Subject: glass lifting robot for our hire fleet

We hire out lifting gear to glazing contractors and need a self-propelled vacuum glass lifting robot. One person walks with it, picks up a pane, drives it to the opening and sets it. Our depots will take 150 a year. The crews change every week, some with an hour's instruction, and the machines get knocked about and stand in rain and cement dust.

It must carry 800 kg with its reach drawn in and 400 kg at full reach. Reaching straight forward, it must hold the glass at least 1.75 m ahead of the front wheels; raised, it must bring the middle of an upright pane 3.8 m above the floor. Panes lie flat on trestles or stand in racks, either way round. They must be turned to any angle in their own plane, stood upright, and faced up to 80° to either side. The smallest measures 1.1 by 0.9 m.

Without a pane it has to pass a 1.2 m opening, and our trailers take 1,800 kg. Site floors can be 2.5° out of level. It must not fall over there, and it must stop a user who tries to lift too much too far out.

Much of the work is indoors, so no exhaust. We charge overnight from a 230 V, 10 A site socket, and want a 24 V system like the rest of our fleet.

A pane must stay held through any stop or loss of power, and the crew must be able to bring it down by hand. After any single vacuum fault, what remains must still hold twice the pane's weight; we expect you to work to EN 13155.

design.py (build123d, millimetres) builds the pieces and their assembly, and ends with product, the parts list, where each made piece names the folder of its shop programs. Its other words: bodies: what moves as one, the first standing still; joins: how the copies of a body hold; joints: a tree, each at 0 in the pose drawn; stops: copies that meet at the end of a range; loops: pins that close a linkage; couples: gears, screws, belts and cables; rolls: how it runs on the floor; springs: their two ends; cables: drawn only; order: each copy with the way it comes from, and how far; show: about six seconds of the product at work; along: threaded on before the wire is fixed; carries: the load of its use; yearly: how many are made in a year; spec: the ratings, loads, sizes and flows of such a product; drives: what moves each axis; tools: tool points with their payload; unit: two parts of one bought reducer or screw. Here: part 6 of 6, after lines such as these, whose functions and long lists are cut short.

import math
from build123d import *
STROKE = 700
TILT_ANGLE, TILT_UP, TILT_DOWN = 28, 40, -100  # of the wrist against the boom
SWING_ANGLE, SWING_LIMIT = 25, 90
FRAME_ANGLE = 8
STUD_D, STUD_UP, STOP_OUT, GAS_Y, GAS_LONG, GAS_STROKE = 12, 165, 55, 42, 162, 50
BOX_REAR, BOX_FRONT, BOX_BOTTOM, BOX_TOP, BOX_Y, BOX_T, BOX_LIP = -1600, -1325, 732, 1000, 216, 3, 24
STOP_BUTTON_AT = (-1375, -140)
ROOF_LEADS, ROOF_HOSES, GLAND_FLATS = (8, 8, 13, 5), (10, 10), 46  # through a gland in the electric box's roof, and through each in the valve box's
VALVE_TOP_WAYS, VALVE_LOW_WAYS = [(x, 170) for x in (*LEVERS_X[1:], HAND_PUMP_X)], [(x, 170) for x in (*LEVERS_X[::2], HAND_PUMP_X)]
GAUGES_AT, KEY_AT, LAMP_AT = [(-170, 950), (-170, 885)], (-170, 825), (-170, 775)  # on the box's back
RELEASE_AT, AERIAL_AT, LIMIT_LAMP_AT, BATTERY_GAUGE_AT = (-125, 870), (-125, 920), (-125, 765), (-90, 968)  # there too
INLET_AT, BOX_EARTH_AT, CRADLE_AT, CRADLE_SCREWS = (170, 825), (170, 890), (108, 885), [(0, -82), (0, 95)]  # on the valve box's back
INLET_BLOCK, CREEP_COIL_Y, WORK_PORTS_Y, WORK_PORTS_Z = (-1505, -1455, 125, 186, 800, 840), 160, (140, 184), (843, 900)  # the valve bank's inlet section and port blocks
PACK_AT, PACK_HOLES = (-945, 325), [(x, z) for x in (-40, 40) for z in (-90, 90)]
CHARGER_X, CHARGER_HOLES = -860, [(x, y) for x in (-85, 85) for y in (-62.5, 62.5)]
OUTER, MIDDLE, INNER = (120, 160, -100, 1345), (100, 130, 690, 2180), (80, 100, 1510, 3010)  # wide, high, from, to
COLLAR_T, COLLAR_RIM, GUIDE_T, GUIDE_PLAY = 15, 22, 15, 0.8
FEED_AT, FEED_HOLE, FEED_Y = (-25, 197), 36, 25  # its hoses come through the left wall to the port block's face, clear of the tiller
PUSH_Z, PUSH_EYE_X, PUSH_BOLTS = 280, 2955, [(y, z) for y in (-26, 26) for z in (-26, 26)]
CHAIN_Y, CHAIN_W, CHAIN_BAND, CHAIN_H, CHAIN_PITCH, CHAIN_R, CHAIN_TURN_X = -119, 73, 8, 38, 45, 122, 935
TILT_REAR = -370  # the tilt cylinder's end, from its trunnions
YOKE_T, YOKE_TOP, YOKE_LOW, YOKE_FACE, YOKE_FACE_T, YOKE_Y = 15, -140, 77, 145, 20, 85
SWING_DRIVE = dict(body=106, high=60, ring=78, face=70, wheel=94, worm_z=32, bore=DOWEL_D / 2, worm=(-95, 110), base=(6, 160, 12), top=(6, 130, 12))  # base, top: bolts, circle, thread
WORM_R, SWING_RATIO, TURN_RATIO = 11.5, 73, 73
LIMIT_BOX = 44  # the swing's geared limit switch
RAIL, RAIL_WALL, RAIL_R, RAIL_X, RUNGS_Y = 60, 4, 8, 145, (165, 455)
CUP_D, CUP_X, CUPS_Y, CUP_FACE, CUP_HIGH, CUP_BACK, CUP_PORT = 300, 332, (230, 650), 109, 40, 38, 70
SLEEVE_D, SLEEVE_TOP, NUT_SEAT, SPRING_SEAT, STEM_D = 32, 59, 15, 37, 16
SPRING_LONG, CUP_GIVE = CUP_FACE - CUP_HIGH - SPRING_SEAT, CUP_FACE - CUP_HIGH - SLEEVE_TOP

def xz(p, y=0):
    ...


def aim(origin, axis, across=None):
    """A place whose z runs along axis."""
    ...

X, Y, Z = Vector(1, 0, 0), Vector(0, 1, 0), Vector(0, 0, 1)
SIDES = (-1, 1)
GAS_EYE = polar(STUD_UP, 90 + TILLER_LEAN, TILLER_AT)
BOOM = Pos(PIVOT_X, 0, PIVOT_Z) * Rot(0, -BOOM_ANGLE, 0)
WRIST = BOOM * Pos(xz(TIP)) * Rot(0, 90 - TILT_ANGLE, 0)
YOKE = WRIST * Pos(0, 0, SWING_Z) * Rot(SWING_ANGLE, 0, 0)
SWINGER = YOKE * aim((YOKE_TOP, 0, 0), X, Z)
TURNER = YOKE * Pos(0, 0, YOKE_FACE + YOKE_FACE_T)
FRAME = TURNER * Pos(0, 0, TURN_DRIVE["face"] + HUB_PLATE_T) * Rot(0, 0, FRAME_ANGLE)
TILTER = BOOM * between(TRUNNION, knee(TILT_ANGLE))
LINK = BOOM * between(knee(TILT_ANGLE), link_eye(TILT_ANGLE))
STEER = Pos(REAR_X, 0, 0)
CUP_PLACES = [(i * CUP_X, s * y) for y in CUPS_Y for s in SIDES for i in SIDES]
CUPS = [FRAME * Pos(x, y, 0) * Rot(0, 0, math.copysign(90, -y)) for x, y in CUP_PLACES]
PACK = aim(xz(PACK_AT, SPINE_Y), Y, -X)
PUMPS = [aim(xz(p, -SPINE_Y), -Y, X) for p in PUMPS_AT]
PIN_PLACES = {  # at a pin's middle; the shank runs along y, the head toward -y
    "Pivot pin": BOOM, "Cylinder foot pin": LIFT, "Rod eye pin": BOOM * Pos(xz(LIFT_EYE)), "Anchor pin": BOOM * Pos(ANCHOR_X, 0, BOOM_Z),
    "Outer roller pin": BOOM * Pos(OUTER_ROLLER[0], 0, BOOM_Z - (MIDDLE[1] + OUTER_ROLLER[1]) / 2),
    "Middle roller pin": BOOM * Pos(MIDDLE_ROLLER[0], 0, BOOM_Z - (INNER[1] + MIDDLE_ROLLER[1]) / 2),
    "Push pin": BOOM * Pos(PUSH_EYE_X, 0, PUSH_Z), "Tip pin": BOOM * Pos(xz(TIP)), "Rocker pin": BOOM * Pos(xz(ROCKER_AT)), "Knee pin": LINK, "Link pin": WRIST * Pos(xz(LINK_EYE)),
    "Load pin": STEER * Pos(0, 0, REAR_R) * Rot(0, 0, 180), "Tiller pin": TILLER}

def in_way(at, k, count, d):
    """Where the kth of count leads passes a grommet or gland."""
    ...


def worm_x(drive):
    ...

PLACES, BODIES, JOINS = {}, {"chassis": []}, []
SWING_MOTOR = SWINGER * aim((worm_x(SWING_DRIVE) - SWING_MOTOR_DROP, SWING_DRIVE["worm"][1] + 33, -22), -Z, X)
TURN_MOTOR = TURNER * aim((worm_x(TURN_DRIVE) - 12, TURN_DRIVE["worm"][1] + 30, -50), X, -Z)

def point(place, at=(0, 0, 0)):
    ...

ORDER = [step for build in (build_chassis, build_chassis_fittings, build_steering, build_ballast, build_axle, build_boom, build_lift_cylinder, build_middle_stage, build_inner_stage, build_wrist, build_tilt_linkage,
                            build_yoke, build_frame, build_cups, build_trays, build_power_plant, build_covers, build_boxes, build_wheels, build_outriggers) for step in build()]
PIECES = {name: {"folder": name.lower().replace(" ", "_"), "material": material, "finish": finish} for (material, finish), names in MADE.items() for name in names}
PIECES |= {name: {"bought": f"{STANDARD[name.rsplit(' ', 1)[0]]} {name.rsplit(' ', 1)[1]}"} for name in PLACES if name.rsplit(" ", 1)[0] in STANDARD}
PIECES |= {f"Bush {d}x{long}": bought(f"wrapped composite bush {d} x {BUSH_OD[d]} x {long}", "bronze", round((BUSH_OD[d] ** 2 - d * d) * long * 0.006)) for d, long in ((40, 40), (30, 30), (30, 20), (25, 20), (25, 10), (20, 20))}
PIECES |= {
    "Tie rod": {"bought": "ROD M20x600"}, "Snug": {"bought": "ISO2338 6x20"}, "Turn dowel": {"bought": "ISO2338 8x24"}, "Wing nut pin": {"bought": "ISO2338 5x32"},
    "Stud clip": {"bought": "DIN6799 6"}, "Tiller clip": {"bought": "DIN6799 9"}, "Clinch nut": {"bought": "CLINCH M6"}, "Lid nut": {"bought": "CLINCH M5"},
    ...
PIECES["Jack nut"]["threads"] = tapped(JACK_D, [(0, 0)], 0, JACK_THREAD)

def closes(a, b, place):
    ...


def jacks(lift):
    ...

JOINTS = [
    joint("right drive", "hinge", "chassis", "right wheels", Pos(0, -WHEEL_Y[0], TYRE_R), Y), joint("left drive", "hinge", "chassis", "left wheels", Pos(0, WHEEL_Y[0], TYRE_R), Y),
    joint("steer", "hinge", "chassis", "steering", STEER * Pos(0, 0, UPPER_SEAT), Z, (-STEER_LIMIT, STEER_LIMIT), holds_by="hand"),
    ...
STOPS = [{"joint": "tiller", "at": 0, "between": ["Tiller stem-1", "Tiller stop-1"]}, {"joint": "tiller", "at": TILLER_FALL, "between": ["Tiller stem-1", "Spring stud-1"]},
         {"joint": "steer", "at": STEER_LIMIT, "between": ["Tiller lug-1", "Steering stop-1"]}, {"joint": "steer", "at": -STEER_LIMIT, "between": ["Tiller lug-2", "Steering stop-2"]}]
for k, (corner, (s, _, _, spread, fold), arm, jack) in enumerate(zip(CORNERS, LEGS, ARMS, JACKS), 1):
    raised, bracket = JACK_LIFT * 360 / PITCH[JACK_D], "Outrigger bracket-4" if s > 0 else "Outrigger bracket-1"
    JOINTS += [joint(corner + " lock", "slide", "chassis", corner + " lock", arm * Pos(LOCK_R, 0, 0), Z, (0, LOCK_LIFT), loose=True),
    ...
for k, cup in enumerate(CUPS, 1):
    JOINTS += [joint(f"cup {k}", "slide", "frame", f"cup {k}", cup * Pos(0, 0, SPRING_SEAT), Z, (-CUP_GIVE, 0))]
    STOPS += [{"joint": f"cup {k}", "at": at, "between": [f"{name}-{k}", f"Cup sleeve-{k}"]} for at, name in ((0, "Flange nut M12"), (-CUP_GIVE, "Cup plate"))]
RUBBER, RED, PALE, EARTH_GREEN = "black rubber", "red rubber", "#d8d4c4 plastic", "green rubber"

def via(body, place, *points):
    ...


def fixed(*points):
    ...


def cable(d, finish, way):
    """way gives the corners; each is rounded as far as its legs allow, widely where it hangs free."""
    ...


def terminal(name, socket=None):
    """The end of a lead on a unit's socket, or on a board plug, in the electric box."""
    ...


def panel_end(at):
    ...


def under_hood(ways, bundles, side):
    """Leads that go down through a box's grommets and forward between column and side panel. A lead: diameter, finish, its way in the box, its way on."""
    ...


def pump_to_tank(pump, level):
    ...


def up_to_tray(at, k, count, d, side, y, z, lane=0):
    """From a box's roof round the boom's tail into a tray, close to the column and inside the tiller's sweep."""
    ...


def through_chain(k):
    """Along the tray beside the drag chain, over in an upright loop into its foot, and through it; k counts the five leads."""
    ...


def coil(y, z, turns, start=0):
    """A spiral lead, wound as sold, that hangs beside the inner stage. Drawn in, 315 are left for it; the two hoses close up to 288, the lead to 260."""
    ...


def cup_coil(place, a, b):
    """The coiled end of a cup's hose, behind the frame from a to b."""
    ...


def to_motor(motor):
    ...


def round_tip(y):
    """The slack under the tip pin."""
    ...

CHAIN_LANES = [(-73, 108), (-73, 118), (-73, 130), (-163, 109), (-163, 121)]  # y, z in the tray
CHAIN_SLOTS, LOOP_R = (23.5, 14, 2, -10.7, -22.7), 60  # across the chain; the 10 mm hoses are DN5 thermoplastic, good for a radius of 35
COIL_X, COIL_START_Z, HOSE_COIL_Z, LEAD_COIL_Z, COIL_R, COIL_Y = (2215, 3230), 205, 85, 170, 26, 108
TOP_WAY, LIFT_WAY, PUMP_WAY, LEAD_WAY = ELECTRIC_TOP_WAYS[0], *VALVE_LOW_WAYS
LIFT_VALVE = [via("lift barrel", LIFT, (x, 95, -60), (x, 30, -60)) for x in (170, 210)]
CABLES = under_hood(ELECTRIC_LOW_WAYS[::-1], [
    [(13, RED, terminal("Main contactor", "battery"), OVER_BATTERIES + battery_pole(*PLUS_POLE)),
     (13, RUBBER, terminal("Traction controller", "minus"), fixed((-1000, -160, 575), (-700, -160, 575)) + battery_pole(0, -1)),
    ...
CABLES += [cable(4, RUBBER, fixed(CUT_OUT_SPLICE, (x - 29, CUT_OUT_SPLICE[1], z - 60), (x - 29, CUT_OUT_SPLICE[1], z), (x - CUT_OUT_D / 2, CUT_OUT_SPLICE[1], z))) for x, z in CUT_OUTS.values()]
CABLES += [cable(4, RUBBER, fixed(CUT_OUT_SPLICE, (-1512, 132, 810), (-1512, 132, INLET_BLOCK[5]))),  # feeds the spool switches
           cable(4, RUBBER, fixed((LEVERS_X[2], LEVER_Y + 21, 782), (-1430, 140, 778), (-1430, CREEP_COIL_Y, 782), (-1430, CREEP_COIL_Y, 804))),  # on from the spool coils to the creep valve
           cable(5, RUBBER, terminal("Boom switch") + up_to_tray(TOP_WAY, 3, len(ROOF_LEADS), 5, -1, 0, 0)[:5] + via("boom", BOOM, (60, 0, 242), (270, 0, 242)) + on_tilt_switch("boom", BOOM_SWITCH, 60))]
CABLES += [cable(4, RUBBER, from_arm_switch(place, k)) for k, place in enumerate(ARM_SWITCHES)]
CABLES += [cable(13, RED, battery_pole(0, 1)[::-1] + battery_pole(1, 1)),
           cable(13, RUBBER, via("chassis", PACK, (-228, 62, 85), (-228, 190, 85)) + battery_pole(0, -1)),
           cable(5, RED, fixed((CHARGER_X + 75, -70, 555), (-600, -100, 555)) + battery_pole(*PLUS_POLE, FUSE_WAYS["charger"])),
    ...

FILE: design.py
CABLES += [cable(5, RED, a + b[::-1]) for a, b in (
    (terminal("Main contactor", "radio"), terminal("Radio receiver", "plus")), (terminal("Head motor driver", "receiver"), terminal("Radio receiver", "driver")),
    (terminal("Radio receiver", "inhibit"), terminal("Traction controller", "inhibit")), (terminal("Enable"), terminal("Head motor driver", "enable")),
    (terminal("Radio receiver", "stop out"), terminal("Main contactor", "stop")), (terminal("Main contactor", "radio"), terminal("Power")), (terminal("Radio receiver", "grip"), terminal("Grip")),
    (terminal("Travel"), terminal("Traction controller", "speeds")), (terminal("Belly switch"), terminal("Traction controller", "tiller")))]
CABLES += [cable(5, RED, a + b) for a, b in (
    (terminal("Supply"), panel_end(KEY_AT)), (terminal("Alarm"), panel_end(LAMP_AT)), (terminal("Radio receiver", "release"), panel_end(RELEASE_AT)), (terminal("Main contactor", "key")[:1] + fixed((-1515, -125, 780), (-1480, -170, 800)), panel_end(KEY_AT)),
    (terminal("Limit lamp"), panel_end(LIMIT_LAMP_AT)), (terminal("Battery gauge"), panel_end(BATTERY_GAUGE_AT)), (terminal("Radio receiver", "key"), panel_end(KEY_AT)),
    *[(start, fixed((*STOP_BUTTON_AT, BOX_TOP - 90), (*STOP_BUTTON_AT, BOX_TOP - 44))) for start in (panel_end(KEY_AT)[::-1], terminal("Radio receiver", "stop in"))])]
CABLES += [cable(5, RUBBER, terminal("Traction controller", "return") + end[::-1]) for end in (terminal("Radio receiver", "minus"), terminal("Supply"), terminal("Main contactor", "minus"))]
CABLES += [cable(3, RUBBER, terminal("Radio receiver", "aerial") + fixed((BOX_REAR + 60, *AERIAL_AT), (BOX_REAR + 14, *AERIAL_AT)))]

# Two vacuum circuits, as the air flows: four cups, manifold, rotary union, drag chain, filter and water trap, cup switch and gauge, latching valve, tank with its switch and drain, pump.
# The cups alternate, so that each circuit bears about the pane's middle. At 60 % vacuum one circuit pulls with 15.9 kN, and holds 7.9 kN of an upright pane:
# twice the weight of 400 kg upright or 800 kg flat. An upright pane over 400 kg needs both circuits for that margin.
for k, (level, pump) in enumerate(zip(SIDES, PUMPS)):
    half, u, port_y = FRAME * Rot(0, 0, 180 * k), 6 * level, RUNGS_Y[0] + RAIL / 2 + 30
    CABLES += [cable(8, PALE, pump_to_tank(pump, level)),
               cable(8, PALE, through_chain(k)[-1:] + coil(-COIL_Y, HOSE_COIL_Z, 18, 2 * k) + round_tip(u - 85) + via("yoke", TURNER, (u + 25, -150, -75), (u, -100, -66), (u, 0, -62), (u, 0, -YOKE_FACE_T - 6))),
               cable(8, PALE, via("frame", half, (0, 26, 35), (0, 80, 35), (0, 120, 80), (0, 265, 80), (0, 265, RAIL / 2), (0, port_y - 10, RAIL / 2)))]
    for u, i, y in ((9, 1, CUPS_Y[0]), (-9, -1, CUPS_Y[1]), (-27, -1, -CUPS_Y[0]), (27, 1, -CUPS_Y[1])):
        u, x, s, lane = u * level, i * level * CUP_X, math.copysign(1, y), i * level * (92 + 12 * k)
        cup = CUP_PLACES.index((x, y) if k == 0 else (-x, -y)) + 1
        across = [(2.5 * u, 310, -35)] if y > 0 else [(lane, 290, 82), (lane, -340, 82), (lane, -350, -35)]
        way = via("frame", half, (u, port_y, RAIL / 2), (u, 290, RAIL / 2), *across) + cup_coil(half, (0.6 * x, (y + s * 250) / 2), (0.85 * x, y - s * CUP_PORT))
        CABLES += [cable(8, PALE, way + via(f"cup {cup}", half, (x, y - s * CUP_PORT, -40), (x, y - s * CUP_PORT, CUP_FACE - CUP_BACK - 42)))]

# The head lead, and its branches to the two motors (2 x 4 mm2 each) and the swing's limit switch.
BRANCH, LIMIT_FACE = via("yoke", YOKE, (20, 125, 66)), SWINGER * aim((worm_x(SWING_DRIVE), SWING_DRIVE["worm"][0] - 12 - LIMIT_BOX / 2, SWING_DRIVE["worm_z"] + 24), Z)
CABLES += [cable(13, RUBBER, terminal("Head motor driver", "motors") + up_to_tray(TOP_WAY, 2, len(ROOF_LEADS), 13, -1, *CHAIN_LANES[2]) + through_chain(2)),
           cable(13, RUBBER, through_chain(2)[-1:] + via("middle stage", BOOM, (2208, CHAIN_Y + CHAIN_SLOTS[2], 248), (2208, 20, 248)) + coil(COIL_Y, LEAD_COIL_Z, 20) + via("inner stage", BOOM, (3270, 120, 90)) + via("wrist", WRIST, (10, 110, 60)) + BRANCH),
           cable(9, RUBBER, BRANCH + via("yoke", YOKE, (60, 205, 90)) + to_motor(TURN_MOTOR)),
           cable(9, RUBBER, BRANCH + via("yoke", YOKE, (-40, 140, 64), (-190, 125, 64), (-195, 0, 70)) + to_motor(SWING_MOTOR)),
           cable(5, RUBBER, BRANCH + via("yoke", LIMIT_FACE, (0, 0, 50), (0, 0, 0)))]

# Oil: pressure, return and the hand pump's suction hose join the power pack to the bank's inlet section. Two hoses feed each cylinder: the lift's go downward;
# those of the tilt, the upper telescope cylinder and the hidden one through the roof. The start relay's lead and the mains lead leave the same box.
# One spool works both stages through the sequence valves: stage 2 goes out once stage 1 is at its end (130 bar), and stage 1 comes in once stage 2 is home (170 bar).
# Both telescope cylinders are held both ways, since the load pulls the stages out when the boom points down.
# A button's first step switches the creep valve in, and the head motors to a tenth: at full reach the pane rises at 12 mm/s and sinks at 18. The second step gives the full flow.
# Without power the hand pump feeds the spools: the levers draw the boom in and, with the cut-out valve's override screwed in, lower it.
CABLES += under_hood(VALVE_LOW_WAYS, [[(12, RUBBER, fixed((*in_way(LIFT_WAY, k, 2, 12), WORK_PORTS_Z[0])), LIFT_VALVE[k]) for k in range(2)],
                                      [*[(13, RUBBER, fixed((*in_way(PUMP_WAY, k, 3, 13), INLET_BLOCK[4])), fixed((PACK_AT[0] + 20 * s, 190, 590)) + via("chassis", PACK, (-20 * s, 62, 115))) for k, s in enumerate(SIDES)],
                                       (10, RUBBER, fixed((*in_way(PUMP_WAY, 2, 3, 10), INLET_BLOCK[4])), via("chassis", PACK, (205, 265, 70), (205, 205, 70)))],
                                      [(8, RUBBER, fixed((BOX_REAR + 44, *INLET_AT), (BOX_REAR + 76, *INLET_AT)), fixed((-1020, 90, 555), (CHARGER_X - 75, 90, 555))),
                                       (5, RUBBER, fixed((-1520, 132, INLET_BLOCK[5]), (-1520, 132, 800)), fixed((-1200, 135, 625), (-755, 145, 590)) + via("chassis", PACK, (-190, 105, 70)))]], 1)
for k, s in enumerate(SIDES):
    tilt, push, hidden = [fixed((*in_way(at, k, 2, 10), WORK_PORTS_Z[1])) + up_to_tray(at, k, 2, 10, 1, 80 + 22 * n, 110 + 12 * k, 2 - n) for n, at in enumerate(VALVE_TOP_WAYS)]
    crossing = via("boom", BOOM, (-110, 80, 262 + 12 * k), (-10 + 15 * k, -130 - 12 * k, 275), (170, -150 - 12 * k, 250), (300, *CHAIN_LANES[3 + k]))
    port = via("tilt barrel", TILTER, (-50, -110, 56), (-50, -24, 56)) if k else via("tilt barrel", TILTER, (-290, -70, 140), (TILT_REAR + 22, 0, 150), (TILT_REAR + 22, 0, 56))
    CABLES += [cable(10, RUBBER, hidden[:4] + via("boom", BOOM, (FEED_AT[0], 118, FEED_AT[1] + 8 * s), (FEED_AT[0], FEED_Y, FEED_AT[1] + 8 * s))),
               cable(10, RUBBER, push + via("boom", BOOM, (880, 102, 110 + 12 * k), (990, 150, 415 - 12 * k)) + via("middle stage", BOOM, (1200, 150, 415 - 12 * k), (1330, 32, PUSH_Z + 14 - 14 * k), (MIDDLE[3] - COLLAR_T - STROKE - 70, 32, PUSH_Z + 14 - 14 * k))),
               cable(10, RUBBER, tilt[:5] + crossing + through_chain(3 + k) + via("middle stage", BOOM, (2215, CHAIN_Y + CHAIN_SLOTS[3 + k] - 8, 255))
                     + via("inner stage", BOOM, (2400, -160 - 12 * k, 235), (2720 + 40 * k, -215 - 12 * k, 130)) + port)]

product = {
    "name": "Vacuum glass lifting robot", "yearly": 150, "pieces": PIECES, "bodies": BODIES, "joins": JOINS, "joints": JOINTS, "stops": STOPS,
    "loops": [closes("gas rod", "tiller", STEER * Pos(xz(GAS_EYE, GAS_Y))), closes("lift rod", "boom", PIN_PLACES["Rod eye pin"]), closes("link", "wrist", PIN_PLACES["Link pin"]), closes("tilt rod", "rocker", LINK)],
    "couples": [{"follows": "swing worm", "drive": "swing", "ratio": SWING_RATIO, "between": ["Swing worm-1", "Swing ring-1"], "unit": True},
                {"follows": "turn worm", "drive": "rotation", "ratio": TURN_RATIO, "between": ["Turn worm-1", "Turn ring-1"], "unit": True},
                {"follows": "outer roller", "drive": "telescope 1", "between": ["Outer roller-1", "Middle tube-1"], "friction": True},
                {"follows": "middle roller", "drive": "telescope 2", "between": ["Middle roller-1", "Inner tube-1"], "friction": True}],
    # One motor drives both sides through the differential, and each side is given half of it
    "drives": [{"joint": "right drive", "by": ["Transaxle-1", "Half shaft-1"], "rated": 80, "peak": 255, "speed": 390, "brake": True},
               {"joint": "left drive", "by": ["Transaxle-1", "Half shaft-2"], "rated": 80, "peak": 255, "speed": 390, "brake": True},
               # Cylinders are rated at 200 bar and peak at 210; their brake is a holding valve
               # The lift at its least lever from -20 to 40 degrees, where the load's moment is greatest; at the ends of its range it gives 23 kN m, and 800 kg ask 22.
               # The tilt at its least lever from -60 to 30 degrees, which stands a pane upright at any boom angle; at the ends of its range it gives 4.1 and 4.9 kN m, and 800 kg ask 3.6 and 4.6.
               {"joint": "lift", "by": ["Lift barrel-1", "Lift rod-1"], "rated": 27500, "peak": 29000, "speed": 2.8, "brake": True},
               {"joint": "telescope 1", "by": ["Hidden barrel-1", "Hidden rod-1"], "rated": 25000, "peak": 26000, "speed": 38, "brake": True},
               {"joint": "telescope 2", "by": ["Push barrel-1", "Push rod-1"], "rated": 15000, "peak": 16000, "speed": 60, "brake": True},
               {"joint": "tilt", "by": ["Tilt barrel-1", "Tilt rod-1"], "rated": 6300, "peak": 6600, "speed": 9, "brake": True},
               # Swing carries weight only while the cups look up or down: 1.6 kN m with 400 kg, 3.1 with 800. The brake of these two is a self-locking worm
               {"joint": "swing", "by": ["Swing motor-1", "Swing worm-1"], "rated": 1800, "peak": 3300, "speed": 2.5, "brake": True},
               {"joint": "rotation", "by": ["Turn motor-1", "Turn worm-1"], "rated": 800, "peak": 1500, "speed": 6, "brake": True}],
    "tools": [{"on": "Hub plate-1", "at": point(FRAME, (0, 0, CUP_FACE)), "payload_kg": 400}],  # at full reach, with the jacks down; 800 with the boom drawn in
    "carries": [{"on": [f"Cup plate-{k}" for k in range(1, len(CUPS) + 1)], "newtons": 3920}],
    "rolls": {"along": [1, 0, 0], "wheels": [["right drive", "Tyre-1"], ["left drive", "Tyre-3"], ["rear wheel", "Rear tyre-1"]]},
    "springs": [{"copy": f"Cup spring-{k}", "from": ["frame", point(cup, (0, 0, SPRING_SEAT))], "to": [f"cup {k}", point(cup, (0, 0, SPRING_SEAT + SPRING_LONG))]} for k, cup in enumerate(CUPS, 1)],
    "cables": CABLES, "order": ORDER,
    "show": [{"move": {"telescope 2": -STROKE, "swing": -SWING_ANGLE, "rotation": -FRAME_ANGLE}, "seconds": 0.8},  # draw in, the inner stage first
             {"move": {"telescope 1": -STROKE, "lift": -40, "tilt": 5 - TILT_ANGLE}, "seconds": 1.2},
             {"move": jacks(20), "seconds": 0.3},
             {"move": {"roll": 400}, "seconds": 0.7},  # drive up to the rack
             {"move": {"lift": -20, "tilt": -15 - TILT_ANGLE, "rotation": 90 - FRAME_ANGLE}, "seconds": 0.9},  # lift the pane, and turn it upright
             {"move": {"roll": 0}, "seconds": 0.7},  # back off
             {"move": {"steer": 30} | jacks(0), "seconds": 0.5},
             {"move": {"telescope 1": 0, "swing": 10, "steer": 0}, "seconds": 0.8},  # offer it up
             {"move": {"telescope 2": 0, "lift": 0, "tilt": 0, "swing": 0, "rotation": 0}, "seconds": 1.2}],
    "spec": {"grams": 1600000, "volts": 24, "watts": 2400}}
